A university robotics group needs a battery-electric, wheeled, autonomous off-road research vehicle. It will develop navigation in woods and on rough meadows, where ready-made indoor robots get stuck. The vehicle carries its own computers and sensors, plus guest instruments that change with each project.

It works outdoors at 0 to 35 °C, in rain, mud and brush, mostly at walking pace with many stops. It must feel contact at both ends, push gently through soft brush and stop at anything hard. People nearby must be able to stop it by hand from either side and by radio, and it must hold on a slope when power fails. Batteries are changed in the field without jacking the vehicle up. Researchers will often open it and move equipment around.

It travels in the group's enclosed trailer and uses their 48 V charging supply. This is a mid-priced single vehicle: cost matters, but less than reliability and access.

| Target | Limit |
|---|---|
| Yearly volume | 1 |
| Trailer space, wheels straight | 2,600 long, 1,600 wide, 2,000 mm high |
| Mass without guest instruments | at most 750 kg |
| Guest instruments | 50 kg |
| Speed on firm level ground | at least 2.5 m/s |
| Slope, short climbs and holding unpowered | 45° |
| Turning radius at vehicle's middle | at most 2.5 m |
| Free height under everything but the wheels, suspension compressed | at least 180 mm |
| Wheel travel | at least 60 mm |
| Mixed field work per charge | 4 h |
| Three-dimensional scan ahead | at least 110° wide |
| Stereo view | from at least 1.4 m; aims 80° to each side, 25° up and down |
| Slow push against brush before contact stops the vehicle | at most 500 N |

# The design

**1. What a 45° slope asks of one wheel**

My mass estimate is 730 kg, so I size for 780 kg with instruments. The slope pulls with 780 × 9.81 × sin 45° = 5,410 N. The uphill wheels go light, so I let the downhill pair do everything: 5,410 × 0.37 / 2 = 1,000 N m per wheel. To avoid tipping, the centre of gravity must stay below 600 mm lengthwise and 585 mm sideways. Heavy things therefore go low. These limits leave no reserve: the true height must be worked out with instruments aboard, and be low enough for the tilt switch to allow a 45° climb yet stop the vehicle short of tipping. The switch's angle is set from that height.

**2. Four large wheels, both axles steered**

Tyres of 740 mm stand on a 1,200 mm wheelbase and a 1,170 mm track. Six such wheels would need 3 × 740 mm plus two 205 mm bumper overhangs, or 2,630 mm. That is too long for the trailer even with the tyres touching.

Skid steering needs no linkage. At a grip of 0.8, though, turning on the spot takes about 0.8 × 7,650 × 1.2 / (4 × 1.17) × 0.37 = 580 N m per wheel, above the drive's continuous rating. Steering one axle to 23° at the inner wheel gives a radius of about 3.4 m. Steering both, against each other, gives 1.5 to 1.95 m, depending on which wheel sets the path.

**3. A motor and reducer at every wheel**

A central motor would need differentials with locks and jointed shafts, because the uphill wheels lose grip. Instead, each knuckle carries a 1.9 kW motor and an 80:1 planetary hub reducer.

- Peak torque is 16 × 80 × 0.9 = 1,150 N m. A 60:1 reducer would give 860 and fail on the slope.
- At 5,870 rpm the wheel runs at 2.8 m/s. A 100:1 reducer stops at 2.3 m/s with the motor's 6,000 rpm.
- The spring-applied brake holds 16 × 80 = 1,280 N m without power.
- Continuous torque is 430 N m, so 45° is for short climbs.

The reducer's taper roller bearings carry the wheel. The motor enters the sun gear through a greased spline and comes off with two screws.

**4. Suspension that keeps the belly free**

Each wheel has two equal wishbones of 320 mm and a coil-over damper, giving 40 mm of bump and 35 mm of droop. The spring has 12 mm wire and a rate of 185 N/mm. It is fitted 16 mm short of its free length and extends only 13 mm in droop, so it stays seated.

Full braking puts about 1,280 / 0.37 × 500 / 260 = 6.7 kN on the lower ball. Seen from above, the S355 legs point at that ball, so each takes about 11 kN along its axis: 37 MPa in a 28 × 4 tube. They miss the ball in height, which adds bending; about 110 MPa in all is an estimate still to be tested. A tube between the eyes closes the triangle.

**5. Steering with the vehicle standing still**

One self-locking 5 kN electric cylinder per axle turns a central post, whose lever moves two tie rods. Scrubbing a standing tyre takes about 0.8 × 1,910 N × 97 mm = 148 N m. At full lock the linkage brings 2.3 times that, 340 N m, to the post. The cylinder gives 5 kN × 94 mm = 470 N m. Torsion in the 35 mm post is about 60 MPa at 500 N m. An absolute sensor reads the post, and a bulkhead notch stops the lever at 19°.

**6. Eight batteries, low and reachable**

Eight 12.8 V, 60 Ah lithium iron phosphate batteries form two 48 V strings: 6.1 kWh. In one row they would be 1,400 mm long, but the bulkheads leave 944 mm. Four stand between the rails and two in each side bay. The bay posts leave 265 mm for a 254 mm battery. The middle four are meant to come out through an emptied bay.

Lead needs no cell management, but eight lead batteries weigh 156 kg and would bring the vehicle to about 820 kg, 9% over. These weigh 64 kg. Their built-in management is specified for four in series and for 250 A over 10 s, against a peak of 235 A from the drives and about 780 W / 48 V / 2 = 8 A from the 12 and 24 V supplies. They cost more and raise the centre of gravity. Each set of eight is charged full before it is wired up, since one battery's management cannot balance the next.

**7. A welded base under a body that can change**

The chassis is S235 box tube, mostly 40 × 40 × 3, with laser-cut bulkheads that take the wishbone loads. Above it stands a bolted frame of 45 mm slotted 6063-T6 profile. A welded body would have fewer joints, but every new sensor would mean drilling or welding.

Panels sit in the slots on foam. The 6 mm deck is both floor and heat sink. Two fans move 110 m³/h, so 500 W warms the air by about 14 K.

Guest instruments bolt to a tapped plate on two 30 mm rails. These are screwed to the roof beams, so the lid sheet carries nothing. At rest, 245 N at mid-span of each rail gives about 11 MPa, against a yield of about 170 MPa.

**8. Seeing in depth**

A planar scanner stands on edge in a cradle and pans ±65°. A fixed scanner would see only one plane. The cradle weighs roughly 6 kg. Reaching 150°/s in 0.1 s takes about 2.5 N m, and its offset weight on a 45° side slope adds under 2 N m. The gearmotor gives 8 N m. Two 6004 bearings carry the cradle; only the lower one fixes its height.

The stereo cameras sit 464 mm apart on a pan-and-tilt head. About 2.5 kg, 80 mm above the tilt axis, needs at most 2 N m of the servo's 5. Panning, with the head tilted on a side slope, needs under 2 N m of 5.

**9. Bumpers that feel before they stop**

Each bar carries a switching strip and slides 100 mm on two 20 mm rods. Two springs resist with 150 N, rising to 300 N. The rod bearings stand 352 mm apart, so a push at the bar's end loads each pair with 650 / 352 = 1.85 times the push. PTFE friction of 0.09 then eats a third, and the full stroke takes about 450 N. The ball-shaped bearings tilt, so the rods cannot cock in them.

**10. Stopping and wiring**

The two stop buttons and the bumper switches are normally closed; the radio stop has two safety contacts, and so has a tilt switch on the deck. After a tilt the vehicle can be reset only to creep back. A two-channel safety relay drops both contactors, the amplifiers' torque enable and the brakes' supply. At creeping speed it mutes the strips, so the bar can feel through brush until its travel switches act at 70 mm.

Every plus pole has a 200 A fuse. Motor cables are tied to the upper wishbones and hang in a loop at each kingpin. Tower cables run in combs, with free loops at the moving heads.

**Making one vehicle**

- Tube and profile: sawn to length, with plain cuts or simple mitres. No dedicated tooling.
- Bulkheads, lugs, panels and brackets: laser-cut, folded where needed. Pivot holes are reamed in line after welding, because welds pull.
- Knuckles (plasma-cut first), ball blocks, steering bridges and scanner bearing plates: milled, since they hold bearings or the reducer.
- Pivot shafts and guide rods: 42CrMo4, turned, ground and hard-chromed.
- Camera visors and backs: PA12, printed in powder. Two of each cannot repay a mould.
- Bought: drives, dampers, cylinders, wheels, batteries, sensors, computers and amplifiers.

**Assembly and service**

1. Weld, ream and coat the chassis.
2. Fit guide bearings and steering posts. Then, at each corner, fit the lower wishbone, the knuckle with its drive, the upper wishbone, the damper and the tie rod.
3. Set in the middle batteries, steering cylinders, bumpers and low scanners.
4. Bolt on the body frame; fill the side bays.
5. Fit deck and electronics; close panels and roof.
6. Build cradle, tower, camera head and masts.
7. Add mudguards, doors and wheels. Test every stop input with the wheels raised.

Bay batteries leave through the side doors with the wheels on. The lower one must be lifted 60 mm over the sill but has only 22 mm between its poles and the shelf, so the upper battery and the shelf come out first. The lid, held by eight screws, uncovers the middle of the deck. Guest instruments have to come off with it, and the units ahead of the hatch are hard to reach under the fixed roof. Each side panel therefore has a sealed cover above the mudguards, held by ten screws, so that nobody need lift 50 kg off the roof for access. Its opening is 952 mm long and 106 mm high, which the computers, 97 mm high, only just pass. The leads that rise from the units between them and the panel must be unplugged first.

**Check against the brief**

- Volume of one: met; no part needs its own mould or die.
- Trailer: met; 2,350 long, 1,408 wide, 1,642 mm high with the cameras tilted.
- Mass: not shown yet. The estimate of about 730 kg leaves only 20 kg, or 3%, so the finished vehicle must be weighed before release.
- Instruments, 50 kg: met at rest; jolts to be tested.
- Speed: missed. The drives reach 2.8 m/s by calculation, but the safety relay caps speed at 0.5 m/s until safety-rated scanners see a clear path.
- Slope: missed at a sharp foot. The brake suffices by calculation. The peak torque covers the slope's pull by only 15%, before rolling resistance, so the climb is to be tested, as are tipping and the grip of 1.0 that 45° needs. The front apron clears only about 37°, so a sharp foot of a 45° slope touches it first. Both bumper bars must rise, with apron and low scanners, since the bars alone clear only about 41°; their guide rods must stay, as the steering levers pass 16 mm above them. How far, and what then feels a low stump, is to be worked out.
- Turning radius: met, at most about 2.1 m, as the cylinders' end switches act a degree before the lever's stop.
- Free height: met, 210 mm under the lower wishbones at full bump.
- Wheel travel: met, 75 mm.
- Four hours: to be tested. Using 80% of the charge leaves 1,230 W on average for everything.
- Scan: met, 130°.
- Stereo view: met; about 1.55 m at worst tilt, ±90° and ±30°.
- Contact push: about 390 N at the bar's end when the switches act at 70 mm, by calculation; friction to be tested.
- Weather and heat: to be tested.
- Unpowered holding and stop circuit: to be tested.
- Field battery change: to be tested as a whole, since all eight must be changed together. Met for the upper battery in each bay. To be tested for the lower ones, since the shelf's inner screws are reached from under the vehicle, and for the middle four, whose way out is tight under the steering cylinders.
- 48 V charging: open. The rear socket takes it, but the group must say whether its supply ends at 4 × 14.4 = 57.6 V and can leave out equalising.
- Cost: not costed; the parts list must be priced before anything is ordered.

Two more points stay open. The slim bumper is a feeler: at a grip of 0.8, 100 mm stops the vehicle only from 1.25 m/s, even without delay, so a faster hit bends the bar. The safety relay therefore caps speed at 0.5 m/s. With 0.1 s of delay and a grip of 0.3 in mud, the vehicle then stops in 0.5 × 0.1 + 0.5² / (2 × 0.3 × 9.81) = 0.09 m on the level; delay and grip are to be tested. Downhill it runs further, and beyond about 17° that grip cannot stop it at all, so a lower cap for slopes and a steepest slope for mud must be worked out. Only safety-rated low scanners that see a clear path may lift the cap, and the present ones, which are not safety-rated, look out over the bar. The drives' 470 A peak puts 235 A through each string's 200 A fuses for up to 10 s, which must be tested. So must the split between the strings: with the other supplies it has only 250 − 243 = 7 A to spare before a battery's management switches its string off. If either fails, the amplifiers' summed current must be capped.

The higher bumpers and the safety-rated scanners are not in the model that follows yet. Next:

1. Work out the bumpers' new height together with that of the scanners' beam.
2. Then choose the safety scanners and wire them to the safety relay. Release waits for both changes.

design.py (build123d, millimetres) builds the pieces and their assembly, and ends with product, the parts list, where each made piece names the folder of its shop programs. Part 1 of 5:

FILE: design.py
"""Battery-electric off-road research vehicle with four wheel drives and two steered axles.

The nose points to -y, +x is the vehicle's left. The rear axle is the front axle turned half round.
"""

import math
from contextlib import contextmanager
from functools import cache, wraps

from build123d import *


# ---------------------------------------------------------------- Sizes

STEER = 16.5
SCAN = -31  # scanner cradle, from straight ahead

# Axles and wheels
WHEELBASE, TRACK = 1200, 1170
TYRE_R, TREAD_DEPTH, TREAD_PITCHES = 370, 13, 30  # 235/75 R15
SIDEWALL_RIBS = [(236, 107), (305, 114)]  # radius, and distance from the middle
BEAD_R, FLANGE_R, RIM_HALF = 190, 208, 89  # rim 15 x 7 J
WHEEL_PCD, WHEEL_BOLTS, HUB_FACE, RIM_PAD = 139.7, 5, 70, 5  # five M12
HUB_DISC_T = 14
SCRUB = 50  # kingpin to the middle of the tyre
KINGPIN_X = TRACK / 2 - SCRUB
RATIO = 80  # hub reducer
REDUCER_D, REDUCER_PCD, REDUCER_BOLTS, MOTOR_FACE, MOTOR_L, MOTOR_PCD = 130, 160, 6, -60, 145, 104
KNUCKLE_T, KNUCKLE_W, KNUCKLE_H = 40, 110, 108  # thickness, half width, half height

# Suspension: two equal wishbones, the coil-over on the upper one
BALL_RISE, BALL_W, BLOCK_T, BLOCK_L, BLOCK_W = 130, 21, 30, 125, 116
RACE_DEPTH, RING_GROOVE = BLOCK_T / 2 - 7.5, (33.7, 1.3)
PIVOT_X, PIVOT_RISE = 215, 45
REACH = KINGPIN_X - PIVOT_X
PIVOT_Z = [TYRE_R + side * BALL_RISE + PIVOT_RISE for side in (-1, 1)]
BULKHEAD_Y, BULKHEAD_T = 120, 8  # inner faces, from the axle
EYE, EYE_L, BUSH_D, BUSH_L, BUSH_FLANGE, SHAFT_D = 40, 45, 25, 30, 2.5, 20
GROUND_D = SHAFT_D - 0.08  # before 0.015 of hard chrome
END_PLAY = 0.5  # of a wishbone, each way
EYE_Y = BULKHEAD_Y - END_PLAY - BUSH_FLANGE - EYE_L / 2
LEG_FROM = Vector(EYE / 2, EYE_Y, 0)
LEG_TO = Vector(REACH - BLOCK_L, EYE_Y * BLOCK_L / (REACH - EYE / 2), -PIVOT_RISE)  # the legs' lines meet at the ball: a tube between the eyes closes the triangle
LEG_D, LEG_WALL, BRACE_D, BRACE_WALL = 28, 4, 35, 3
LEG_TIE, TIE_SPACING = 55, 27  # the motor's cables are tied to the upper wishbone that far from its ball block
LEG_MITRE = (LEG_TO - LEG_FROM).get_angle(Vector(1, 0, 0))
SWING, DAMPER_IN, DAMPER_OUT = [-6.3, 7.1], 15.5, 13  # 35 of droop and 40 of bump at the wheel: the arches leave room for no more
LUG_T, LUG_W, LUG_RISE, FORK, PIVOT_PIN = 8, 32, 35, 24, (12, 40)
DAMPER_FOOT = Vector(KINGPIN_X - 100, 0, TYRE_R + BALL_RISE + BLOCK_T / 2 + LUG_RISE)
COIL_WIRE, COIL_D, COIL_TURNS, COIL_FITTED, COIL_FREE, COIL_START = 12, 68, 6.5, 140, 156, 62  # 185 N/mm: 1100 N more at the wheel reach the bump stop

# Steering
LOCK = 19  # lever, each way, to its stop: 23 degrees at the inner wheel
ARM_T, ARM_IN, ARM_L, LEVER_X, ROD_END_W, ROD_SPACER = 15, 90, 190, 35, 16, 6
OUTER_BALL_Z, INNER_BALL_Z = TYRE_R + ARM_T / 2 + ROD_SPACER + ROD_END_W / 2, 440
TIE_SPAN = math.hypot(KINGPIN_X - ARM_IN - LEVER_X, INNER_BALL_Z - OUTER_BALL_Z)
TIE_SET = 35  # ball centre to the end of the tie rod
POST_D, POST_Z = 35, (324, 670)  # the lower bridge stands on the floor
LEVER_EDGE = Vector(30, -30), Vector(LEVER_X + 18, ARM_L + 17)
CRANK_R, CRANK_T, CYLINDER_Z = 100, 8, 600
BRIDGE_T, BRIDGE_W, BRIDGE_BOLT, SHIM_T = 20, 80, 25, 1
BRIDGE_Z = POST_Z[0] - BRIDGE_T / 2, POST_Z[1] + BRIDGE_T / 2

# Chassis: welded box tube. 300 of ground clearance under its floor, 270 under the side bays
CLEARANCE, FLOOR_T = 300, 4
ANVIL_HOLE = 35  # under each steering post: a press anvil reaches the lower bearing's inner ring
TUBE, TUBE_WALL, RAIL_X = 40, 3, 150
LOW_Z, CHASSIS_TOP = CLEARANCE + FLOOR_T, 715
CHASSIS_Y, END_T = 854, 8
SIDE_X = RAIL_X + TUBE / 2
GUSSET, GUSSET_T, GUSSET_TOE, GUSSET_SET = 60, 4, 8, 6  # its middle stands that far in from the rail's edge
DAMPER_HEAD = Vector(SIDE_X + LUG_RISE, 0, CHASSIS_TOP - TUBE / 2)
DAMPER_L = (DAMPER_FOOT - DAMPER_HEAD).length

# Slotted profiles: slot, lip, cavity, depth, core bore, screw, counterbore
SERIES = {45: (8.2, 4, 15, 11.5, 6.8, 8, 14), 30: (6.2, 2, 11, 7.5, 5, 6, 10.5)}
P, H, TUCK = 45, 22.5, 10.8  # a panel's edge stands that deep in its slot
FRAME_Z = CHASSIS_TOP + H
FRAME_TOP = CHASSIS_TOP + P

# Side bays
BAY_Y, BAY_X, SILL_Z, SILL_H = 155, 577.5, 275, 60  # 265 between the posts: a battery passes
SILL_X, SILL_TOP, OUTRIGGER_Y, POST_Y = 592, SILL_Z + SILL_H, BAY_Y + H - TUBE / 2, BAY_Y - H + TUBE / 2
SHELF_Z, SHELF_T, SHELF_X, SHELF_BOLT_Z, SHELF_WAY_X, POST_CLIP_Z = 512, 3, (132, 591), 490, 260, 640  # 20 over the lower pole clamps
BATTERY = (175, 254, 200)  # group 34
BAY_BATTERY_X, BAY_CLAMP_T, CLAMP_T, CLAMP_W, CLAMP_SINK = 455, 8, 12, 30, 14
ROW_PITCH = BATTERY[0] + 0.2
BOSS_D, BOSS_H = 20, 30
CLAMP_SPAN, ROW_CLAMP_SPAN = (count / 2 * ROW_PITCH + BOSS_D / 2 + 2 for count in (1, 4))  # rubber sleeves on the bosses take up the cases' scatter
CYLINDER_EYE = Vector(RAIL_X - TUBE / 2 - LUG_RISE, WHEELBASE / 2 - POST_Y, CYLINDER_Z)
DOOR_GAP, DOOR_T, PANE_T, KNOB_AT = 2, 3, 3, (-106, 266)
TAPE_T = 1  # under the doors' panes and the cameras' windows
DOOR_W, DOOR_H = 2 * (BAY_Y - H - DOOR_GAP), FRAME_TOP - SILL_TOP - 2 * DOOR_GAP
HINGE_Y, HINGE_RISE, HINGE_Z, HINGE_BOLTS, DOOR_SWING = 138, 3.2, (70, 350), (17, 12), 110  # the open door stands clear of the opening

# Body
BODY_X, BODY_FRONT, BODY_REAR, BODY_TOP = 367.5, -597.5, 522.5, 1035
ROOF_Z = BODY_TOP - H
WALL_H = BODY_TOP - P - FRAME_TOP
FRONT_BEAM_Y, REAR_BEAM_Y, MID_BEAM_Y = -929.5, 897.5, 250
PANEL_T, GASKET_T = 3, 8  # the foam is squeezed to 5.2 in the slots
COVER, COVER_WAY = ((-500, 500), (-45, 109)), ((-476, 476), (-21, 85))  # from the middle of a side panel: it comes off over the mudguards
COVER_BOLTS = [(x, y) for x in (-488, -244, 0, 244, 488) for y in (-33, 97)]
DECK_T = 6
DECK_Z = FRAME_TOP + DECK_T
ROOF_BEAMS, HATCH_X, LID_SEAL_T, LID_GAP = (-270, -200, 400), 315, 6, 4
ROOF_TOP = BODY_TOP + PANEL_T
LID_Z = ROOF_TOP + LID_GAP
GUARD_X, GUARD_W, GUARD_FOOT, GUARD_BOLT, SKIN = 496, 208, 104, 20, 2
PLATE_X, PLATE_W, PLATE_Z, PLATE_H, PLATE_BOLT = 348, 364, 560, 193, 135
PLATE_GAP = 16  # the plates stand off their beam, clear of the steered tyres
NOSE_POST_X, NOSE_POST_Z, NOSE_POST_BOLTS = 185, 275, (450, 650)
SHORT_POST_Y, SHORT_POST_TOP = -884.5, 1112
LAMP = Vector(457, -822, 901)

# Bumpers and low scanners
BUMPER_Z, BUMPER_L, BUMPER_Y, STRIP_DEPTH = 385, 1300, -1138, 22  # the rear bumper is the front one turned half round
GUIDE_X, GUIDE_L, STROKE, YOKE_T, YOKE_BOLT = 100, 632, 100, 15, 135
GUIDE_HOLE, GUIDE_BOLT, GUIDE_RISE, BUFFER_H = 23, 28, 21, 15
REBOUND_BORE, REBOUND_D, REBOUND_L = 19.5, 32, 20
YOKE_Y = BUMPER_Y + 15 + YOKE_T
REBOUND_Y = -CHASSIS_Y + GUIDE_RISE
COLLAR_Y, COLLAR_L = REBOUND_Y + REBOUND_L, 20
BUMPER_SPRING = dict(wire=2.8, outer=33, turns=26, fitted=-YOKE_Y - CHASSIS_Y - END_T, free=347)  # the pair: 150 N to start, 300 N at the stop
STOP_ARM_L = BUMPER_SPRING["fitted"] - STROKE - BUFFER_H
SCANNER_Z, SCANNER_BOLTS = 407, [(x, z) for x in (-55, 55) for z in (40, 150)]

# Tower, panning scanner and camera head
TOWER_X, TOWER_Y, TOWER_TOP = 145, -675, 1310
NOSE_X, NOSE_Y, NOSE_Z = 45, -880, 1025.5
SCAN_Y, CAGE_Z, CAGE_H, CAGE_X, CAGE_FRONT, CAGE_BACK, CAGE_T, BEAM_GAP = -835, 850, 122, 165, -120, 40, 8, 20
STAND_W, STAND_H, STAND_L, STAND_WALL, STAND_Y, STAND_BOLT = 100, 160, 100, 5, -895, 20
BEARING_PLATE_T, STUB_PCD = 20, 42
COUPLING_PINS = (-128, -79)  # below the gearhead's face
HOOD_FRONT, HOOD_BACK, HOOD_Z, HOOD_TOP = -762, -600, TOWER_TOP + 2 * P, 1449
HEAD_Y, TABLE_Z, TABLE_T, TILT_Z, CHEEK_X, CHEEK_T = -690, 1455, 10, 1500, 88, 8
BAR_RISE, BAR_T, STEREO_BASE, HOUSING, HOUSING_L, HOUSING_FRONT = 50, 8, 464, 60, 110, -60
GLASS, APERTURE = (-27, 27), (-22, 22)

# Masts
MAST_X, MAST_FOOT_L, MAST_L, MAST_TOPS = (-300, -82), 195, 265, (1400, 1440)
MAST_Y, MAST_BOLTS, MAST_CLIP_DROP = ROOF_BEAMS[0] - 30, (10, 50), 125
COMB_Z, LANES, LANE_Y = (1052, 1190), (33, 41, 49, 57), 16  # cables behind the tower's posts

# Electronics on the deck
TRAY_Y, TRAY_W, TRAY_L, MOUNT_H = -230, 483, 430, 20  # 19 inch wide
TRAY_MOUNTS = [(x, y) for x in (-225, 225) for y in (-200, 200)]
PCS = [(x, y) for x in (-110, 110) for y in (-105, 105)]
BOARD, BOARD_HOLES, BOARD_RISE = (160, 100), [(x, y) for x in (-75, 75) for y in (-45, 45)], 8
BOARDS = [(0, -515), (0, 435)]
UNITS = {  # width, length, height; cooling fins; screw ears; terminals and sockets on top
    "Wheel amplifier": ((92, 166, 55), 7, [(x, y) for x in (-35, 35) for y in (-92, 92)], [(x, y) for y in (-70, 70) for x in (-33, -11, 11, 33)]),
    "Steering amplifier": ((100, 70, 32), 0, [(-58, 0), (58, 0)], [(x, y) for y in (-16, 16) for x in (-30, 0, 30)]),
    "Converter": ((84, 126, 42), 6, [(0, -72), (0, 72)], [(x, y) for y in (-52, 52) for x in (-28, 0, 28)]),
    "Contactor": ((52, 60, 66), 0, [(-34, 0), (34, 0)], [(-14, 14), (14, 14), (0, -18)]),
    "Fuse holder": ((36, 88, 24), 0, [(0, -52), (0, 52)], [(0, -28), (0, 28)]),
    "Power distributor": ((172, 60, 30), 0, [(-94, 0), (94, 0)], [(x, y) for y in (-16, 16) for x in range(-72, 73, 24)]),
    "Fuse block": ((120, 50, 32), 0, [(-68, 0), (68, 0)], [(x, y) for y in (-13, 13) for x in range(-44, 45, 22)]),
    "Servo controller": ((76, 110, 34), 0, [(0, -63), (0, 63)], [(x, y) for y in (-40, 40) for x in (-24, 0, 24)]),
    "Safety relay": ((140, 70, 60), 0, [(-78, 0), (78, 0)], [(x, y) for y in (-22, 0, 22) for x in range(-60, 61, 20)]),
    "Brake chopper": ((80, 116, 70), 6, [(0, -66), (0, 66)], [(0, 46)]),
    "Network switch": ((108, 76, 30), 0, [(-62, 0), (62, 0)], [(x, y) for y in (-18, 18) for x in range(-36, 37, 24)]),
    "Inertial unit": ((66, 66, 60), 0, [(-42, 0), (42, 0)], [(0, 0)]),
    "Tilt switch": ((60, 50, 30), 0, [(-37, 0), (37, 0)], [(0, 0)]),
    "Radio modem": ((66, 98, 28), 0, [(0, -57), (0, 57)], [(0, -30), (0, 30)]),
    "Computer": ((178, 190, 85), 12, [(x, y) for x in (-98, 98) for y in (-60, 60)], [(x, y) for y in (-82, 82) for x in range(-60, 61, 40)]),
}
EARS = {name: unit[2] for name, unit in UNITS.items()}
BOARD_PLUGS = {"supply": (-55, 36), "CAN in": (-25, 36), "CAN out": (5, 36), "angle": (35, 36), "bumper": (35, -36), "watchdog": (-25, -36)}
ON_DECK = {
    "Wheel amplifier": [(x, y) for y in (-340, 290) for x in (-295, 295)],
    "Steering amplifier": [(175, -515), (175, 435)],
    "Converter": [(-170, 290), (170, 290)],
    "Contactor": [(-30, 90), (93, 90)],  # they and the fuse holder leave room for the bends of the 70 mm2 links
    "Fuse holder": [(-105, 58)],
    "Brake chopper": [(295, 104)],
    "Power distributor": [(0, 200)],
    "Fuse block": [(-212, 100), (0, 300)],
    "Servo controller": [(295, -150)],
    "Safety relay": [(-170, 428)],
    "Network switch": [(-175, -515)],
    "Inertial unit": [(192, 100)],
    "Tilt switch": [(-165, 172)],
    "Radio modem": [(-295, -150)],
}
GROMMET_HOLE, SOCKET_H, PLUG_H = 60, 12, 8.6
DECK_WAYS = [(x, y) for y in (-500, -20, 450) for x in (-295, 295)]
FRONT_WAYS, WAY_Z = (-230, 230), 900
DECK_BOLTS = [(x, y) for x in (-100, 100) for y in (-MID_BEAM_Y, MID_BEAM_Y)]
ISOLATOR, CHARGE_SOCKET = (-60, 900), (60, 900)
TIE_BARS, TIE_BAR_X, TIE_BAR_RISE = (-456, 20, 378), 238, 150  # the leads lie on them, and are tied to them
TIE_BAR_FEET = [(s * TIE_BAR_X, y) for s in (-1, 1) for y in TIE_BARS]
FAN_X, OUTLET_X, VENT, VENT_BOLTS = 180, 85, 122, [(x, y) for x in (-67, 67) for y in (-67, 67)]  # 110 m3/h from tail to nose: with the walls' share, 500 W warm the inside by 10 K

# ---------------------------------------------------------------- Features

X, Y, Z, O = Vector(1, 0, 0), Vector(0, 1, 0), Vector(0, 0, 1), Vector(0, 0, 0)
PITCH = {3: 0.5, 4: 0.7, 5: 0.8, 6: 1, 8: 1.25, 10: 1.5, 12: 1.75, 16: 2}
TAP_DRILL = {3: 2.5, 4: 3.3, 5: 4.2, 6: 5, 8: 6.8, 10: 8.5, 12: 10.2, 16: 14}
CLEAR = {3: 3.4, 4: 4.5, 5: 5.5, 6: 6.6, 8: 9, 10: 11, 12: 13.5}
CAP_HEAD = {3: 5.5, 4: 7, 5: 8.5, 6: 10, 8: 13, 10: 16, 12: 18, 16: 24}
PRESS, JOURNAL = 0.015, 20.01  # bearing seats are bored M7, and ground k5
PIN_HOLE, SMALL_PIN_HOLE = 5.97, 3.98  # tight on dowel pins 6 m6 and 4 m6
CROSS_HOLE, LEAD_IN = 6, 0.5
EDGE_BREAK = 0.3  # on cut edges that a hand meets
BASE, LOW = (Align.CENTER, Align.CENTER, Align.MIN), (Align.CENTER, Align.MIN)
S235, S355, C45, ALLOY, INOX = "mild steel S235", "structural steel S355", "steel C45", "alloy steel 42CrMo4", "stainless steel 304"
EXTRUDED, SHEET, BILLET = "aluminium 6063-T6", "aluminium 5052-H32", "aluminium 6061-T6"
GREY, BLACK, WHITE, SILVER, ZINC = "#b9b8b0 paint", "#1e1f22 paint", "#f1f0f6 paint", "anodised aluminium", "zinc steel"
PIECES, MAKERS, FEATURES = {}, {}, []


def piece(entry):
    """Enters make_side_rail in the parts list as "Side rail", and keeps the drilled holes and threads that it is built with."""

    def enter(build):
        name = build.__name__[5:].replace("_", " ").capitalize()

        @cache
        @wraps(build)
        def maker():
            FEATURES.clear()
            shape = build()
            maker.features = list(FEATURES)
            return shape

        maker.title, maker.entry = name, entry if "bought" in entry else {"folder": build.__name__[5:], **entry}
        PIECES[name], MAKERS[name] = maker.entry, maker
        return maker

    return enter


def made(material, finish, **more):
    return piece({"material": material, "finish": finish, **more})


def bought(what, finish, grams, material="steel", **more):
    return piece({"bought": what, "finish": finish, "grams": grams, "material": material, **more})


def site(at, z=Z, x=None):
    return Location(Plane(origin=Vector(at), z_dir=Vector(z), x_dir=None if x is None else Vector(x)))


def circle_of(count, pcd, start=0):
    return [(pcd / 2 * math.cos(a), pcd / 2 * math.sin(a)) for a in (math.radians(start + 360 * k / count) for k in range(count))]


def rod(at, way, d, length, mode=Mode.ADD):
    with Locations(site(at, way)):
        Cylinder(d / 2, length, align=BASE, mode=mode)


def block(x, y, z, r=0, mode=Mode.ADD):
    """A box between the given limits, its upright edges rounded by r."""
    middle, w, l = (sum(x) / 2, sum(y) / 2), x[1] - x[0], y[1] - y[0]
    with BuildSketch(Plane.XY.offset(z[0])) as plan, Locations(middle):
        RectangleRounded(w, l, r) if r else Rectangle(w, l)
    extrude(plan.sketch, z[1] - z[0], mode=mode)


def turned(*points):
    """Revolves an outline of (radius, z) about z."""
    with BuildSketch(Plane.XZ) as section:
        Polygon(*points, align=None)
    revolve(section.sketch, Axis.Z)
    FEATURES.append(dict(outline=points))


def ring(inner, outer, z0, z1):
    turned((inner / 2, z0), (outer / 2, z0), (outer / 2, z1), (inner / 2, z1))


def point_of(at, way, d):
    """The 118 degree point of a drill."""
    with Locations(site(at, way)):
        Cone(d / 2, 0, 0.3 * d, align=BASE, mode=Mode.SUBTRACT)


def drill(at, way, d, depth, ream=False, sink=0):
    """A hole right through a wall of that depth."""
    rod(at, way, d, depth, Mode.SUBTRACT)
    if sink:
        with Locations(site(at, way)):
            Cone(sink / 2, d / 2, (sink - d) / 2, align=BASE, mode=Mode.SUBTRACT)
    FEATURES.append(dict(at=Vector(at), way=Vector(way), d=d, depth=depth, ream=ream, sink=sink))


def ream(at, way, d, depth, blind=False):
    """A reamed hole with a lead-in; a blind one is drilled 2 deeper."""
    drill(at, way, d, depth, ream=True, sink=round(d + 2 * LEAD_IN))
    if blind:
        rod(at, way, d, depth + 1.5, Mode.SUBTRACT)
        rod(at, way, d - 0.3, depth + 2, Mode.SUBTRACT)
        point_of(Vector(at) + Vector(way) * (depth + 2), way, d - 0.3)


def seat(d, depth):
    """A bearing's seat, bored down from z = 0, with its lead-in."""
    rod(O, -Z, d - PRESS, depth, Mode.SUBTRACT)
    with Locations(site(O, -Z)):
        Cone(d / 2 + LEAD_IN, d / 2 - LEAD_IN, 2 * LEAD_IN, align=BASE, mode=Mode.SUBTRACT)
    FEATURES.append(dict(seat=d))


def tap(at, way, m, depth, through=False):
    """A tapped hole; a blind one is drilled three pitches deeper than its thread."""
    rod(at, way, m, depth, Mode.SUBTRACT)
    if not through:
        rod(at, way, TAP_DRILL[m], depth + 3 * PITCH[m], Mode.SUBTRACT)
        point_of(Vector(at) + Vector(way) * (depth + 3 * PITCH[m]), way, TAP_DRILL[m])
    FEATURES.append(dict(at=Vector(at), way=Vector(way), m=m, depth=depth, through=through))


def stud(at, way, m, length):
    rod(at, way, m, length)
    FEATURES.append(dict(at=Vector(at), way=Vector(way), m=m, depth=length, male=True))


def cut_holes(points, d):
    """Round holes in the open sketch."""
    with Locations(*points):
        Circle(d / 2, mode=Mode.SUBTRACT)


def window(x, y, r):
    """A window between the given limits in the open sketch."""
    with Locations((sum(x) / 2, sum(y) / 2)):
        RectangleRounded(x[1] - x[0], y[1] - y[0], r, mode=Mode.SUBTRACT) if r else Rectangle(x[1] - x[0], y[1] - y[0], mode=Mode.SUBTRACT)


def profile_section(size, closed=(), quarter=False):
    """The slotted section. closed: sides without a slot (0 is +x, 90 is +y); quarter: round toward +x +y."""
    slot, lip, cavity, depth, bore = SERIES[size][:5]
    half = size / 2
    with BuildSketch() as section:
        RectangleRounded(size, size, size / 15)
        if quarter:
            with Locations((-half, -half)):
                Circle(size, mode=Mode.INTERSECT)
        for side in (180, 270) if quarter else (a for a in (0, 90, 180, 270) if a not in closed):
            with Locations(Rot(0, 0, side)):
                window((half - depth, half - lip), (-cavity / 2, cavity / 2), 0)
                window((half - lip, half + 1), (-slot / 2, slot / 2), 0)
        if size == P and not quarter:
            with GridLocations(30, 30, 2, 2):
                Rectangle(9, 9, mode=Mode.SUBTRACT)
        Circle(bore / 2, mode=Mode.SUBTRACT)
    return section.sketch


def profile(size, length, tapped=(), bolts=(), plain=(), bare=(), **form):
    """A length of profile along z. tapped: 0 and 1 for its ends; bare: those that lie open to the hand. bolts: (z, side of the head) of screws that cross it and bear on the slot's floor."""
    _, lip, _, _, _, m, counterbore = SERIES[size]
    section = profile_section(size, **form)
    with BuildPart() as part:
        extrude(section, length)
        for end in bare:
            chamfer(part.faces().sort_by(Axis.Z)[-end].edges(), EDGE_BREAK)
        for end in tapped:
            tap((0, 0, end * length), Z * (1 - 2 * end), m, 3 * m, through=True)
        for z, side in bolts:
            drill(Z * z + side * size / 2, -side, counterbore, lip + 0.5)
        for z, side in (*bolts, *plain):
            drill(Z * z + side * size / 2, -side, CLEAR[m], size)
    return part.part


def box_tube(w, h, wall, length, mitres=(0, 0)):
    """Box section along z into the open part. A mitre moves the cut by tan(mitre) times x."""
    with BuildSketch(Plane.XY.offset(-w)) as section:
        RectangleRounded(w, h, wall + 1)
        RectangleRounded(w - 2 * wall, h - 2 * wall, 1, mode=Mode.SUBTRACT)
    extrude(section.sketch, length + 2 * w)
    saw_ends(length, mitres)


def saw_ends(length, mitres):
    for z, mitre, keep in ((0, mitres[0], Keep.TOP), (length, mitres[1], Keep.BOTTOM)):
        split(bisect_by=Plane((0, 0, z), z_dir=(-math.tan(math.radians(mitre)), 0, 1)), keep=keep)


def walk(strip):
    """Follows the underside of a folded strip. A step is a straight length or (angle, inner radius); a positive angle folds up."""
    place, heading, out = Vector(strip["start"]), strip["heading"], []
    for step in strip["steps"]:
        ahead, up = X.rotate(Axis.Z, heading), Y.rotate(Axis.Z, heading)
        if isinstance(step, tuple):
            angle, r = step
            centre = place + up * (r + strip["t"] if angle > 0 else -r)
            stations = [(centre + (place - centre).rotate(Axis.Z, angle * f), up.rotate(Axis.Z, angle * f)) for f in (0, 0.5, 1)]
            heading += angle
        else:
            stations = [(place, up), (place + ahead * step, up)]
        out.append(stations)
        place = stations[-1][0]
    return out


def folded(strip):
    """The folded strip into the open part: its section lies in y and z, its width along x."""
    with BuildSketch(Plane.YZ) as section:
        with BuildLine():
            steps = walk(strip)
            for stations in steps:
                for rise in (0, strip["t"]):
                    (ThreePointArc if len(stations) == 3 else Line)(*(p + up * rise for p, up in stations))
            for p, up in (steps[0][0], steps[-1][-1]):
                Line(p, p + up * strip["t"])
        make_face()
    extrude(section.sketch, strip["width"] / 2, both=True)


def break_edges(part, t):
    """Chamfers the cut outline of the open part, a sheet of that thickness, on both its faces."""
    rim = [f for f in part.faces().filter_by(GeomType.PLANE) if 2 * f.area < t * f.outer_wire().length]
    edges = [e for f in rim for e in f.edges()]
    chamfer([e for e in edges if edges.count(e) == 1], EDGE_BREAK)


def punch(at, way, d, t):
    """A hole that the laser cuts in the flat of a folded piece."""
    rod(at, way, d, t, Mode.SUBTRACT)
    FEATURES.append(dict(at=Vector(at), way=Vector(way), d=d, flat=True))




@made(S235, GREY)
def make_lower_rail():
    with BuildPart() as part:
        box_tube(TUBE, TUBE, TUBE_WALL, 2 * CHASSIS_Y)
        drill((0, TUBE / 2, CHASSIS_Y), -Y, 6, TUBE_WALL)  # vent
    return part.part


CHASSIS_BOLTS = (BODY_FRONT, -MID_BEAM_Y, MID_BEAM_Y, BODY_REAR)


def tube_hole(x, z, height, m, up=Y):
    """The head passes the lower wall of a box tube, and bears on the upper one."""
    drill(Vector(x, 0, z) + up * height / 2, -up, CLEAR[m], TUBE_WALL)
    drill(Vector(x, 0, z) - up * height / 2, up, CAP_HEAD[m] + 1, TUBE_WALL, sink=CAP_HEAD[m] + 2)


def upper_rail(side):
    """z runs from the tail to the nose."""
    with BuildPart() as part:
        box_tube(TUBE, TUBE, TUBE_WALL, 2 * CHASSIS_Y)
        for y in CHASSIS_BOLTS:
            tube_hole(0, CHASSIS_Y - y, TUBE, 6)
        tube_hole(side * (TOWER_X - RAIL_X), CHASSIS_Y - TOWER_Y, TUBE, 8)
    return part.part


@made(S235, GREY)
def make_left_upper_rail():
    return upper_rail(1)


@made(S235, GREY)
def make_right_upper_rail():
    return upper_rail(-1)


@made(S235, GREY)
def make_chassis_post():
    with BuildPart() as part:
        box_tube(TUBE, TUBE, TUBE_WALL, CHASSIS_TOP - LOW_Z - 2 * TUBE)
        for z in (SHELF_BOLT_Z, POST_CLIP_Z):
            drill((TUBE / 2, 0, z - LOW_Z - TUBE), -X, 9, TUBE_WALL)
    return part.part


@bought("blind rivet nut M6, steel, knurled, flush head", ZINC, 3)
def make_rivet_nut():
    with BuildPart() as part:
        rod(O, -Z, 9.06, 13)  # it is upset behind the wall when set
        tap(O, -Z, 6, 13, through=True)
    return part.part


def outrigger(up):
    with BuildPart() as part:
        box_tube(TUBE, SILL_H, TUBE_WALL, SILL_X - SIDE_X, (0, 45))
        chamfer(part.faces().sort_by(Axis.Z)[0].edges(), EDGE_BREAK)  # this end stands out under the rail
        tube_hole(BAY_Y - OUTRIGGER_Y, BAY_X - SIDE_X, SILL_H, 8, up)
    return part.part


@made(S235, GREY)
def make_left_outrigger():
    return outrigger(Y)


@made(S235, GREY)
def make_right_outrigger():
    return outrigger(-Y)


@made(S235, GREY)
def make_sill():
    with BuildPart() as part:
        box_tube(TUBE, SILL_H, TUBE_WALL, 2 * OUTRIGGER_Y, (-45, 45))
    return part.part


@made(S235, GREY)
def make_floor():
    with BuildPart() as part:
        with BuildSketch():
            Rectangle(2 * SIDE_X - 20, 2 * CHASSIS_Y)
            cut_holes([(0, y) for y in (-790, -430, 430, 790)], 20)  # drains
            cut_holes([(0, s * WHEELBASE / 2) for s in (-1, 1)], ANVIL_HOLE)
        extrude(amount=FLOOR_T)
        chamfer(part.faces().sort_by(Axis.Z)[0].edges(), EDGE_BREAK)  # on its underside; the rails and end plates cover the upper outline
    return part.part


@bought("blanking grommet 35 for a 4 mm wall, EPDM", "black rubber", 6, "rubber")
def make_floor_plug():
    """Keeps mud from the steering post's lower bearing."""
    r = ANVIL_HOLE / 2
    with BuildPart() as part:
        turned((0, -1.5), (r + 2, -1.5), (r + 3, 0), (r, 0), (r, FLOOR_T), (r + 1.5, FLOOR_T), (r - 1, FLOOR_T + 2.5), (r - 3, FLOOR_T + 2.5), (r - 3, 0.5), (0, 0.5))
    return part.part


@made(S235, GREY)
def make_bay_floor():
    with BuildPart() as part:
        with BuildSketch():
            RectangleRounded(2 * CLAMP_SPAN + 60, 2 * BAY_Y - 20, 5)
        extrude(amount=FLOOR_T)
    return part.part


def bulkhead(part, windows, holes):
    """Notched for the four rails, with an ear for each wishbone and holes for the steering bridges, into the open part."""
    inner, ear, (low, high) = RAIL_X - TUBE / 2 - 0.2, 22, PIVOT_Z
    half = [(inner, LOW_Z), (inner, LOW_Z + TUBE), (SIDE_X + 0.2, LOW_Z + TUBE), (SIDE_X + 0.2, LOW_Z - 8), (PIVOT_X - ear, low - ear), (PIVOT_X + ear, low - ear), (PIVOT_X + ear, low + ear),
            (PIVOT_X - 10, low + 90), (SIDE_X + 5, low + 115), (SIDE_X + 5, high - 90), (PIVOT_X + ear, high - ear), (PIVOT_X + ear, high + ear), (SIDE_X, high + 90), (SIDE_X, CHASSIS_TOP - TUBE),
            (inner, CHASSIS_TOP - TUBE), (inner, CHASSIS_TOP - 5)]
    with BuildSketch() as outline:
        Polygon(*half, *((-x, z) for x, z in reversed(half)), align=None)
        fillet([v for v in outline.vertices() if abs(v.X) > PIVOT_X - ear - 1], 12)
        cut_holes([(s * BRIDGE_BOLT, z) for s in (-1, 1) for z in BRIDGE_Z], CLEAR[8])
        for opening in windows:
            window(*opening)
        for x, d in holes:
            cut_holes([(x, BUMPER_Z)], d)
    extrude(outline.sketch, BULKHEAD_T)
    chamfer([e for f in part.faces().filter_by(Plane.XY) for e in f.outer_wire().edges()], EDGE_BREAK)
    for x, z in ((s * PIVOT_X, z) for s in (-1, 1) for z in PIVOT_Z):
        ream((x, z, BULKHEAD_T), -Z, SHAFT_D, BULKHEAD_T)


def lock_stop():
    """Half the width of the notch whose sides stop the steering lever."""
    a, b = (p.rotate(Axis.Z, -LOCK) for p in LEVER_EDGE)
    return math.ceil(10 * (a.X + (b.X - a.X) * (BULKHEAD_Y + BULKHEAD_T - a.Y) / (b.Y - a.Y))) / 10


@made(S235, GREY)
def make_inner_bulkhead():
    windows = ((-130, 130), (440, 650), 15), ((-lock_stop(), lock_stop()), (BUMPER_Z + 20, 460), 4)
    with BuildPart() as part:
        bulkhead(part, windows, [(s * GUIDE_X, GUIDE_HOLE) for s in (-1, 1)])
        for x in (s * GUIDE_X + e * GUIDE_BOLT for s in (-1, 1) for e in (-1, 1)):
            tap((x, BUMPER_Z, BULKHEAD_T), -Z, 6, BULKHEAD_T, through=True)
    return part.part


@made(S235, GREY)
def make_outer_bulkhead():
    with BuildPart() as part:
        bulkhead(part, [((-120, 120), (430, 640), 25)], [(-GUIDE_X, 36), (0, 30), (GUIDE_X, 36)])  # the stop collars pass
        for z in BRIDGE_Z:
            ream((0, z, BULKHEAD_T), -Z, PIN_HOLE, BULKHEAD_T)
    return part.part


@made(S235, GREY)
def make_gusset():
    """Leads the wishbones' thrust from a bulkhead into a rail. Its corner clears the weld between them."""
    with BuildPart() as part:
        with BuildSketch():
            Polygon((GUSSET_TOE, 0), (GUSSET, 0), (GUSSET, GUSSET_TOE), (GUSSET_TOE, GUSSET), (0, GUSSET), (0, GUSSET_TOE), align=None)
        extrude(amount=GUSSET_T)
    return part.part


def end_plate(half_width, holes=()):
    """Carries a low scanner and a bumper."""
    with BuildPart() as part:
        with BuildSketch():
            with Locations((0, CLEARANCE)):
                RectangleRounded(2 * half_width, CHASSIS_TOP - CLEARANCE, 4, align=LOW)
            window((-115, 115), (600, 690), 12)
            cut_holes([(x, SCANNER_Z + z) for x, z in SCANNER_BOLTS], CLEAR[8])
            cut_holes([(0, BUMPER_Z)], 21)
            cut_holes([(s * GUIDE_X, BUMPER_Z) for s in (-1, 1)], GUIDE_HOLE)
            cut_holes([(s * YOKE_BOLT, BUMPER_Z) for s in (-1, 1)], CLEAR[12])
            for spot in holes:
                cut_holes([spot], CLEAR[6])
        extrude(amount=END_T)
        for s in (-1, 1):
            tap((s * 20, BUMPER_Z, END_T), -Z, 5, END_T, through=True)
            for e in (-1, 1):
                tap((s * GUIDE_X, BUMPER_Z + e * GUIDE_BOLT, END_T), -Z, 6, END_T, through=True)
    return part.part


@made(S235, GREY)
def make_nose_plate():
    return end_plate(NOSE_POST_X + 20, [(s * NOSE_POST_X, z) for s in (-1, 1) for z in NOSE_POST_BOLTS])


@made(S235, GREY)
def make_tail_plate():
    return end_plate(SIDE_X + 8)


def lug():
    with BuildPart() as part:
        with BuildSketch():
            Rectangle(LUG_W, LUG_RISE, align=LOW)
            with Locations((0, LUG_RISE)):
                Circle(LUG_W / 2)
        extrude(amount=LUG_T)
        ream((0, LUG_RISE, LUG_T), -Z, PIVOT_PIN[0], LUG_T)
    return part.part


@made(S235, GREY)
def make_chassis_lug():
    return lug()




@made(S235, BLACK)
def make_damper_lug():
    return lug()


@made(S355, BLACK)
def make_wishbone_leg():
    length = (LEG_TO - LEG_FROM).length
    with BuildPart() as part:
        ring(LEG_D - 2 * LEG_WALL, LEG_D, -LEG_D, length + LEG_D)
        saw_ends(length, (LEG_MITRE, LEG_MITRE))
        drill((0, LEG_D / 2, length / 2), -Y, 3, LEG_WALL + 1)  # vent
    return part.part


@made(S355, BLACK)
def make_wishbone_eye():
    with BuildPart() as part:
        Box(EYE, EYE, EYE_L, align=BASE)
        ream((0, 0, EYE_L), -Z, BUSH_D, EYE_L)
    return part.part


@made(S355, BLACK)
def make_wishbone_tube():
    with BuildPart() as part:
        ring(BRACE_D - 2 * BRACE_WALL, BRACE_D, 0, 2 * EYE_Y - EYE_L)
    return part.part


@made(S355, BLACK)
def make_ball_block():
    """Its top face, z = 0, looks toward the knuckle."""
    with BuildPart() as part:
        with BuildSketch() as outline:
            Polygon((-BLOCK_L, -BLOCK_W / 2), (-BLOCK_L + 10, -BLOCK_W / 2), (27, -19), (27, 19), (-BLOCK_L + 10, BLOCK_W / 2), (-BLOCK_L, BLOCK_W / 2), align=None)
            fillet(outline.vertices().group_by(Axis.X)[-1], 18)
        extrude(amount=-BLOCK_T)
        seat(32, BLOCK_T - RACE_DEPTH)  # spherical bearing GE16
        rod(O, -Z, 29, BLOCK_T, Mode.SUBTRACT)
        rod(Z * -RACE_DEPTH, Z, *RING_GROOVE, Mode.SUBTRACT)
        FEATURES.append(dict(groove=(*RING_GROOVE, RACE_DEPTH)))
    return part.part


@bought("snap ring for a 32 bore, 1.2 thick", "stainless steel", 2, "stainless steel", flexible=True)
def make_retaining_ring():
    with BuildPart() as part:
        ring(29.6, RING_GROOVE[0], 0, 1.2)
        block((0, 20), (-4, 4), (0, 1.2), mode=Mode.SUBTRACT)
    return part.part


@bought("flanged bronze bush 20 x 25 x 30, PTFE lined", "bronze", 50, "bronze")
def make_bush():
    r = (BUSH_D + 0.045) / 2  # s6, in a seat reamed H7
    with BuildPart() as part:
        turned((SHAFT_D / 2, BUSH_FLANGE), (16, BUSH_FLANGE), (16, 0), (r, 0), (r, BUSH_FLANGE - BUSH_L + 0.5), (r - 0.5, BUSH_FLANGE - BUSH_L), (SHAFT_D / 2, BUSH_FLANGE - BUSH_L))
    return part.part


def shaft(d, length, c=1):
    turned((0, 0), (d / 2 - c, 0), (d / 2, c), (d / 2, length - c), (d / 2 - c, length), (0, length))


@made(ALLOY, "chrome")
def make_pivot_shaft():
    """It is pushed through both bulkheads and the wishbone; the washers at its ends tie the two ears together."""
    length = 2 * (BULKHEAD_Y + BULKHEAD_T)
    with BuildPart() as part:
        shaft(GROUND_D, length)
        tap(O, Z, 12, 26)
        tap(Z * length, -Z, 12, 26)
    return part.part


@bought("large washer ISO 7093, 13 x 37 x 3", ZINC, 22)
def make_shaft_washer():
    with BuildPart() as part:
        ring(13, 37, 0, 3)
    return part.part


def bearing_ball(d, width, bore):
    Sphere(d / 2)
    Box(2 * d, 2 * d, width, mode=Mode.INTERSECT)
    Cylinder(bore / 2, d, mode=Mode.SUBTRACT)


SPHERICAL = "spherical plain bearing GE16-PW, 16 x 32 x 21, sealed"


@bought(SPHERICAL, "steel", 25)
def make_joint_race():
    with BuildPart() as part:
        Cylinder(16, 15)
        chamfer(part.edges().filter_by(GeomType.CIRCLE), 0.5)
        Sphere(14.35, mode=Mode.SUBTRACT)
    return part.part


@bought(SPHERICAL, "chrome", 45)
def make_joint_ball():
    with BuildPart() as part:
        bearing_ball(28.6, BALL_W, 16.1)
    return part.part


@made(ALLOY, ZINC)
def make_joint_spacer():
    with BuildPart() as part:
        ring(16.5, 21, 0, BALL_RISE - KNUCKLE_H - BALL_W / 2)
    return part.part


@made(S355, BLACK)
def make_knuckle():
    """z is the wheel's axis, y the kingpin."""
    quarter = [(KNUCKLE_W, 35), (30, KNUCKLE_H)]
    half = [*quarter, *((-x, y) for x, y in reversed(quarter))]
    with BuildPart() as part:
        with BuildSketch() as outline:
            Polygon(*half, *((x, -y) for x, y in reversed(half)), align=None)
            fillet(outline.vertices(), 15)
            Circle((REDUCER_D + 0.1) / 2, mode=Mode.SUBTRACT)  # with room for the pull of the arm's weld
        extrude(amount=KNUCKLE_T / 2, both=True)
        for x, y in circle_of(REDUCER_BOLTS, REDUCER_PCD):
            drill((x, y, KNUCKLE_T / 2), -Z, CLEAR[10], KNUCKLE_T)
        for s in (-1, 1):
            tap(Y * s * KNUCKLE_H, Y * -s, 16, 27)
    return part.part


@made(S355, BLACK)
def make_steering_arm():
    """x runs along the vehicle from the kingpin, y inboard."""
    with BuildPart() as part:
        with BuildSketch() as outline:
            Polygon((KNUCKLE_W, -15), (KNUCKLE_W + 22, -15), (ARM_L + 17, ARM_IN - 8), (ARM_L + 17, ARM_IN + 17), (ARM_L - 14, ARM_IN + 17), (KNUCKLE_W + 8, 15), (KNUCKLE_W, 15), align=None)
            fillet([v for v in outline.vertices() if v.X > KNUCKLE_W + 1], 12)
        extrude(amount=ARM_T)
        tap((ARM_L, ARM_IN, ARM_T), -Z, 12, ARM_T, through=True)
    return part.part


def eye():
    """The eye of a damper or cylinder, about y, bored for its bush."""
    rod(Y * -(FORK - 1) / 2, Y, 30, FORK - 1)
    rod(Y * -FORK, Y, 14, 2 * FORK, Mode.SUBTRACT)


@bought("plain bush 12 x 14 x 20, steel backed, PTFE lined", "bronze", 6, "bronze")
def make_eye_bush():
    with BuildPart() as part:
        turned((6.02, -10), (6.7, -10), (7.02, -9.4), (7.02, 9.4), (6.7, 10), (6.02, 10))
    return part.part


@bought("shoulder screw ISO 7379, 12 f9 x 40, M10, hardened and ground", "blackened steel", 62)
def make_shoulder_screw():
    """Its nut is drawn against the shoulder, and so cannot squeeze the fork onto the eye."""
    r, length = PIVOT_PIN[0] / 2 - 0.02, PIVOT_PIN[1]
    with BuildPart() as part:
        turned((0, -length), (r - 0.3, -length), (r, 0.3 - length), (r, 0), (9, 0), (9, 8.2), (8.2, 9), (0, 9))
        stud(Z * -length, -Z, 10, 16)
        hexagon(6, 4, 9, Mode.SUBTRACT)
    return part.part


DAMPER = "coil-over damper, 272 between bushed eyes, 29 stroke, with rubber bump and rebound stops"


@bought(DAMPER, "#2a2c30 paint", 900)
def make_damper_body():
    piston = COIL_START + 50
    with BuildPart() as part:
        turned((0, 12), (9, 12), (9, 22), (20, 34), (20, COIL_START - 8), (COIL_D / 2 + 1, COIL_START - 8), (COIL_D / 2 + 1, COIL_START), (20, COIL_START), (20, 170), (7.05, 170),
               (7.05, piston + 10 + DAMPER_OUT), (17, piston + 10 + DAMPER_OUT), (17, piston - DAMPER_IN), (0, piston - DAMPER_IN))
        eye()
    return part.part


@bought(DAMPER, "chrome", 500)
def make_damper_rod():
    """From its own eye."""
    seat, piston = DAMPER_L - COIL_START - COIL_FITTED, DAMPER_L - COIL_START - 50
    with BuildPart() as part:
        turned((0, 12), (9, 12), (9, seat - 20), (13, seat - 16), (13, seat - 8), (7, seat - 8), (7, piston - 10), (16.95, piston - 10), (16.95, piston), (0, piston))
        eye()
    return part.part


@bought(DAMPER, "#2a2c30 paint", 120)
def make_spring_seat():
    with BuildPart() as part:
        ring(14, COIL_D + 2, -8, 0)
        ring(14, COIL_D - 2 * COIL_WIRE - 1, 0, 4)
        block((0, COIL_D), (-7, 7), (-8, 4), mode=Mode.SUBTRACT)
    return part.part


@made("spring steel", "#2a2c30 paint")
def make_coil_spring():
    """Its ends are closed and ground. It is shot-peened for the 60 to 630 MPa of a full stroke."""
    with BuildPart() as part:
        ring(COIL_D - 2 * COIL_WIRE, COIL_D, 0, COIL_FITTED)
    return part.part


# ---------------------------------------------------------------- Steering


@made(S355, BLACK)
def make_steering_post():
    length, seat, r = POST_Z[1] - POST_Z[0], 14, JOURNAL / 2
    with BuildPart() as part:
        turned((0, -seat), (9.5, -seat), (r, 0.5 - seat), (r, 0), (14, 0), (POST_D / 2, 2), (POST_D / 2, length - 2), (14, length), (r, length), (r, length + seat - 0.5), (9.5, length + seat), (0, length + seat))
        tap(Z * (length + seat), -Z, 6, 12)
    return part.part


@made(S355, BLACK)
def make_steering_lever():
    with BuildPart() as part:
        with BuildSketch() as outline:
            Polygon(*LEVER_EDGE, *((-p.X, p.Y) for p in reversed(LEVER_EDGE)), align=None)
            fillet(outline.vertices(), 16)
            Circle(POST_D / 2 + 0.15, mode=Mode.SUBTRACT)
        extrude(amount=ARM_T)
        for s in (-1, 1):
            tap((s * LEVER_X, ARM_L, ARM_T), -Z, 12, ARM_T, through=True)
    return part.part


@made(S355, BLACK)
def make_steering_crank():
    with BuildPart() as part:
        with BuildSketch() as outline:
            Polygon((-28, -30), (CRANK_R + 18, -16), (CRANK_R + 18, 16), (-28, 30), align=None)
            fillet(outline.vertices(), 14)
            Circle(POST_D / 2 + 0.15, mode=Mode.SUBTRACT)
        extrude(amount=CRANK_T)
        ream((CRANK_R, 0, CRANK_T), -Z, PIVOT_PIN[0], CRANK_T)
    return part.part


@made(BILLET, SILVER)
def make_steering_bridge():
    """It goes between the bulkheads with 1 of play, which a shim takes up. The post sets the two bridges in line, and they are then dowelled."""
    ends = -BULKHEAD_Y, BULKHEAD_Y - SHIM_T
    with BuildPart() as part:
        block((-BRIDGE_W / 2, BRIDGE_W / 2), ends, (-BRIDGE_T, 0), 3)
        seat(47, 14)  # bearing 6204
        rod(O, -Z, 41, BRIDGE_T, Mode.SUBTRACT)
        for s, y in zip((-1, 1), ends):
            tap((0, s * 36, 0), -Z, 5, BRIDGE_T, through=True)
            for x in (-BRIDGE_BOLT, BRIDGE_BOLT):
                tap((x, y, -BRIDGE_T / 2), Y * -s, 8, 20)
        ream((0, ends[0], -BRIDGE_T / 2), Y, PIN_HOLE, 12, blind=True)
    return part.part


@made(INOX, "stainless steel")
def make_bridge_shim():
    """Its thickness is chosen to suit the welded gap."""
    with BuildPart() as part:
        with BuildSketch():
            RectangleRounded(BRIDGE_W - 6, BRIDGE_T, 2)
            cut_holes([(s * BRIDGE_BOLT, 0) for s in (-1, 1)], CLEAR[8])
        extrude(amount=SHIM_T)
    return part.part


ANGLE_SENSOR = "absolute Hall angle sensor 5 V, with its magnet screw"


@bought(ANGLE_SENSOR, "black plastic", 60, "PBT")
def make_angle_sensor():
    with BuildPart() as part:
        with BuildSketch():
            SlotOverall(88, 46, rotation=90)
            cut_holes([(0, -36), (0, 36)], CLEAR[5])
        extrude(amount=4)
        rod(O, Z, 44, 16)
        rod((0, 0, 10), X, 10, 34)
    return part.part


@bought("magnet screw M6 for a Hall angle sensor", "steel", 8)
def make_sensor_magnet():
    with BuildPart() as part:
        with BuildSketch():
            RegularPolygon(6.5, 6, major_radius=False)
        extrude(amount=4.5)
        stud(O, -Z, 6, 9)
    return part.part


ROD_END = "rod end M12, male, with boot"


@bought(ROD_END, ZINC, 70)
def make_rod_end():
    with BuildPart() as part:
        Cylinder(16, 12)
        rod(X * 13, X, 11.5, 9)
        stud(X * 22, X, 12, 32)
        Sphere(11.15, mode=Mode.SUBTRACT)
    return part.part


@bought(ROD_END, "chrome", 25)
def make_rod_end_ball():
    with BuildPart() as part:
        bearing_ball(22.2, ROD_END_W, 12.1)
    return part.part


@made(ALLOY, ZINC)
def make_rod_end_spacer():
    with BuildPart() as part:
        ring(12.5, 16, 0, ROD_SPACER)  # one on each side of the ball leaves it 13 degrees of tilt
    return part.part


@made(C45, ZINC)
def make_tie_rod():
    length = TIE_SPAN - 2 * TIE_SET
    with BuildPart() as part:
        shaft(21, length)
        tap(O, Z, 12, 26)
        tap(Z * length, -Z, 12, 26)
    return part.part


CYLINDER = "electric cylinder 48 V 500 W, 5 kN, 35 mm/s, 100 stroke, self-locking lead screw, bushed eyes, adjustable end switches"


@bought(CYLINDER, "#33363b paint", 5200, "aluminium")
def make_steering_cylinder():
    with BuildPart() as part:
        block((-108, 28), (-36, 36), (24, 80), 24)  # gear stage
        rod(Z * 12, Z, 18, 14)
        rod((-72, 0, 80), Z, 66, 130)  # motor
        rod(Z * 80, Z, 48, 280)
        rod(Z * 110, Z, 28.1, 260, Mode.SUBTRACT)
        eye()
    return part.part


@bought(CYLINDER, "chrome", 900)
def make_cylinder_rod():
    """From its own eye."""
    with BuildPart() as part:
        turned((0, 12), (9, 12), (9, 45), (14, 50), (14, 280), (0, 280))
        eye()
    return part.part


# ---------------------------------------------------------------- Wheels, with z along the axle from the kingpin outward

REDUCER = "planetary hub reducer 80:1, three stages, 1500 N m, taper roller bearings, lip seals, oil filled"
MOTOR = ("PM traction motor 48 V 1.9 kW, 6 N m to 3000 rpm and field-weakened to 6000, 16 N m peak, "
         "with 24 V spring brake of 16 N m, release screws and 1024-line encoder")
MOTOR_SOCKETS = ((-14, 20), (15, 14))  # power and signal: place, size
MOTOR_END = MOTOR_FACE - MOTOR_L
SPLINES, SPLINE_ROOT, SPLINE_D, SPLINE_W = 6, 16, 20, 4  # ISO 14, 6 x 16 x 20, from the motor into the sun gear
SPLINE_PLAY, SPLINE_END = 0.2, -28  # it floats: the motor's spigot centres it, and each shaft has its own bearings
SUN_D, SUN_FACE = 48, -32  # the sun gear bears on a shoulder of the case, which keeps it in when the motor is taken off; without teeth


def spline_section(play=0, tip_room=0):
    with BuildSketch() as section:
        with PolarLocations(0, SPLINES // 2, angular_range=180):
            Rectangle(2 * SPLINE_D, SPLINE_W - play)
        Circle(SPLINE_D / 2 + tip_room, mode=Mode.INTERSECT)
        Circle((SPLINE_ROOT - play) / 2)
    return section.sketch


@bought(REDUCER, "#3b3e43 paint", 9500, "cast iron")
def make_reducer_case():
    r, seat = REDUCER_D / 2 - 0.03, KNUCKLE_T / 2
    with BuildPart() as part:
        turned((40, MOTOR_FACE), (r - 1, MOTOR_FACE), (r, MOTOR_FACE + 1), (r, seat), (92, seat), (92, seat + 15), (72, seat + 15), (72, 52), (50.05, 52), (50.05, -20), (18.05, -20),
               (SUN_D / 2 + 0.5, -20), (SUN_D / 2 + 0.5, SUN_FACE - 0.1), (18.05, SUN_FACE - 0.1), (18.05, MOTOR_FACE + 5), (40, MOTOR_FACE + 5))
        for x, y in circle_of(REDUCER_BOLTS, REDUCER_PCD):
            tap((x, y, seat), Z, 10, 15, through=True)
        for x, y in circle_of(2, MOTOR_PCD, 90):
            tap((x, y, MOTOR_FACE), Z, 8, 20)
    return part.part


@bought(REDUCER, "steel", 6000)
def make_reducer_hub():
    with BuildPart() as part:
        turned((0, -19.5), (50, -19.5), (50, 52.5), (86, 52.5), (86, HUB_FACE), (53.9, HUB_FACE), (53.9, HUB_FACE + 3.5), (53, HUB_FACE + 4.5), (0, HUB_FACE + 4.5))
        for x, y in circle_of(WHEEL_BOLTS, WHEEL_PCD):
            tap((x, y, HUB_FACE), -Z, 12, HUB_FACE - 52.5, through=True)
    return part.part

@bought(REDUCER, "steel", 300)
def make_sun_shaft():
    mouth, section = MOTOR_FACE + 6, spline_section(tip_room=0.2)
    with BuildPart() as part:
        turned((0, mouth + 11), (11, mouth), (18, mouth), (18, SUN_FACE), (SUN_D / 2, SUN_FACE), (SUN_D / 2, -20), (0, -20))  # with a lead-in
        extrude(Pos(0, 0, mouth) * section, SPLINE_END + 1 - mouth, mode=Mode.SUBTRACT)
    return part.part


@bought(MOTOR, "#222428 paint", 6800)
def make_motor_stator():
    with BuildPart() as part:
        turned((10.05, MOTOR_FACE + 4), (39.2, MOTOR_FACE + 4), (39.95, MOTOR_FACE + 3), (39.95, MOTOR_FACE), (62, MOTOR_FACE), (62, MOTOR_END + 2), (60, MOTOR_END), (10.05, MOTOR_END),
               (10.05, MOTOR_END + 18), (35.5, MOTOR_END + 18), (35.5, MOTOR_FACE - 18), (10.05, MOTOR_FACE - 18))
        block((52, 88), (-30, 30), (MOTOR_END + 5, MOTOR_END + 65), 6)  # terminal box
        for y, d in MOTOR_SOCKETS:
            rod((75, y, MOTOR_END + 65), Z, d, 14)  # they face the kingpin, where the cables move least
        for x, y in circle_of(2, MOTOR_PCD, 90):
            drill((x, y, MOTOR_END), Z, CLEAR[8], MOTOR_L)
        for x, y in circle_of(2, MOTOR_PCD):
            tap((x, y, MOTOR_END), Z, 5, 12)
    return part.part


@bought(MOTOR, "steel", 2900)
def make_motor_rotor():
    shoulder, section = MOTOR_FACE + 6, spline_section(SPLINE_PLAY)
    with BuildPart() as part:
        turned((0, shoulder), (10, shoulder), (10, MOTOR_FACE - 18.5), (35, MOTOR_FACE - 18.5), (35, MOTOR_END + 18.5), (10, MOTOR_END + 18.5),
               (10, MOTOR_END - 3), (30, MOTOR_END - 3), (30, MOTOR_END - 8), (5, MOTOR_END - 8), (5, MOTOR_END - 42), (0, MOTOR_END - 42))  # with the brake disc
        extrude(Pos(0, 0, shoulder) * section, SPLINE_END - shoulder)
    return part.part


@bought(MOTOR, ZINC, 900)
def make_motor_brake():
    with BuildPart() as part:
        turned((31, MOTOR_END), (39, MOTOR_END), (39, MOTOR_END - 28), (8, MOTOR_END - 28), (8, MOTOR_END - 8.3), (31, MOTOR_END - 8.3))
        for x, y in circle_of(2, 66):
            tap((x, y, MOTOR_END - 28), Z, 5, 12)  # the cover's two screws, put in here, release the brake for towing
    return part.part


@bought(MOTOR, "black plastic", 90, "PBT")
def make_motor_encoder():
    with BuildPart() as part:
        ring(10.2, 52, MOTOR_END - 45, MOTOR_END - 28)
    return part.part


@bought("brake cover with gasket for the 124 mm servo motor", "#222428 paint", 200, "aluminium")
def make_brake_cover():
    with BuildPart() as part:
        with BuildSketch(Plane.XY.offset(MOTOR_END)):
            SlotOverall(MOTOR_PCD + 14, 24)
            cut_holes(circle_of(2, MOTOR_PCD), CLEAR[5])
        extrude(amount=-4)
        rod(Z * MOTOR_END, -Z, 88, 51)
        fillet(part.edges().group_by(Axis.Z)[0], 5)
        rod(Z * MOTOR_END, -Z, 81, 47, Mode.SUBTRACT)
    return part.part


WHEEL = "wheel: chromed steel rim 15 x 7 J, 5 x 139.7, with mud-terrain tyre 235/75 R15"


@bought(WHEEL, "chrome", 10500)
def make_rim():
    barrel = [(FLANGE_R, -100), (FLANGE_R, -93), (FLANGE_R - 4, -RIM_HALF), (BEAD_R, -RIM_HALF), (BEAD_R, -60), (184, -30), (172, -12), (172, 38), (182, 48), (182, 60), (BEAD_R, 66), (BEAD_R, RIM_HALF), (FLANGE_R - 4, RIM_HALF), (FLANGE_R, 93), (FLANGE_R, 100),
              (204, 100), (202, 93), (190, 93), (186, 89), (186, 68), (178, 62), (178, 50), (168, 40), (168, -13), (180, -31), (186, -60), (186, -89), (190, -93), (202, -93), (204, -100)]
    pad = HUB_FACE - SCRUB
    dish = [(54, pad), (92, pad), (100, pad + 6), (136, pad + 16), (152, pad + 12), (164, pad - 4), (169, pad - 4), (169, pad + 1), (155, pad + 17), (136, pad + 21), (98, pad + 11), (90, pad + RIM_PAD), (54, pad + RIM_PAD)]
    with BuildPart() as part:
        turned(*barrel)
        turned(*dish)
        for x, y in circle_of(10, 238):
            rod((x, y, pad), Z, 28, 30, Mode.SUBTRACT)
        for x, y in circle_of(WHEEL_BOLTS, WHEEL_PCD):
            rod((x, y, pad), Z, CLEAR[12], RIM_PAD, Mode.SUBTRACT)
    return part.part


def tread_block(plan, section):
    """One block, where its plan (along the tread, across it) and its section (radius, across) meet."""
    with BuildPart() as part:
        with BuildSketch(Plane.YZ.offset(TYRE_R - 70)):
            Polygon(*plan, align=None)
        extrude(amount=80)
        with BuildSketch(Plane.XZ):
            Polygon(*section, align=None)
        extrude(amount=50, both=True, mode=Mode.INTERSECT)
    return part.part


@bought(WHEEL, "black rubber", 16000, "rubber")
def make_tyre():
    crown, top = TYRE_R - TREAD_DEPTH, TYRE_R - 1
    shoulder = tread_block([(-26, 84), (-19, 62), (14, 56), (26, 78), (26, 125), (-26, 125)], [(crown - 9, 50), (crown - 14, 90), (crown - 42, 106), (crown - 42, 119), (top - 14, 116), (top - 3, 102), (top, 50)])
    middle = tread_block([(-27, 22), (-8, 7), (16, 3), (27, 26), (14, 48), (-21, 50)], [(crown - 7, 0), (crown - 7, 55), (top, 55), (top, 0)])
    with BuildPart() as part:
        with BuildSketch(Plane.XZ):
            with BuildLine():
                ThreePointArc((crown - 8, -96), (crown, 0), (crown - 8, 96))
                for s in (-1, 1):
                    Line((crown - 8, s * 96), (crown - 26, s * 109))
                    ThreePointArc((crown - 26, s * 109), (270, s * 117), (FLANGE_R + 1, s * 94))
                    Polyline((FLANGE_R + 1, s * 94), (FLANGE_R - 4, s * RIM_HALF), (BEAD_R, s * RIM_HALF), (BEAD_R, s * 72), (FLANGE_R + 5, s * 78), (280, s * 102), (crown - 24, s * 86), (crown - 17, 0))
            make_face()
            with Locations(*((r, s * z) for r, z in SIDEWALL_RIBS for s in (-1, 1))):
                Circle(3)
        revolve(axis=Axis.Z)
        pitch = 360 / TREAD_PITCHES
        add([Rot(0, 0, (k + shift + row / 2) * pitch) * Rot(180 * row, 0, 0) * lug for k in range(TREAD_PITCHES) for row in (0, 1) for lug, shift in ((shoulder, 0), (middle, 0.5))])
    return part.part
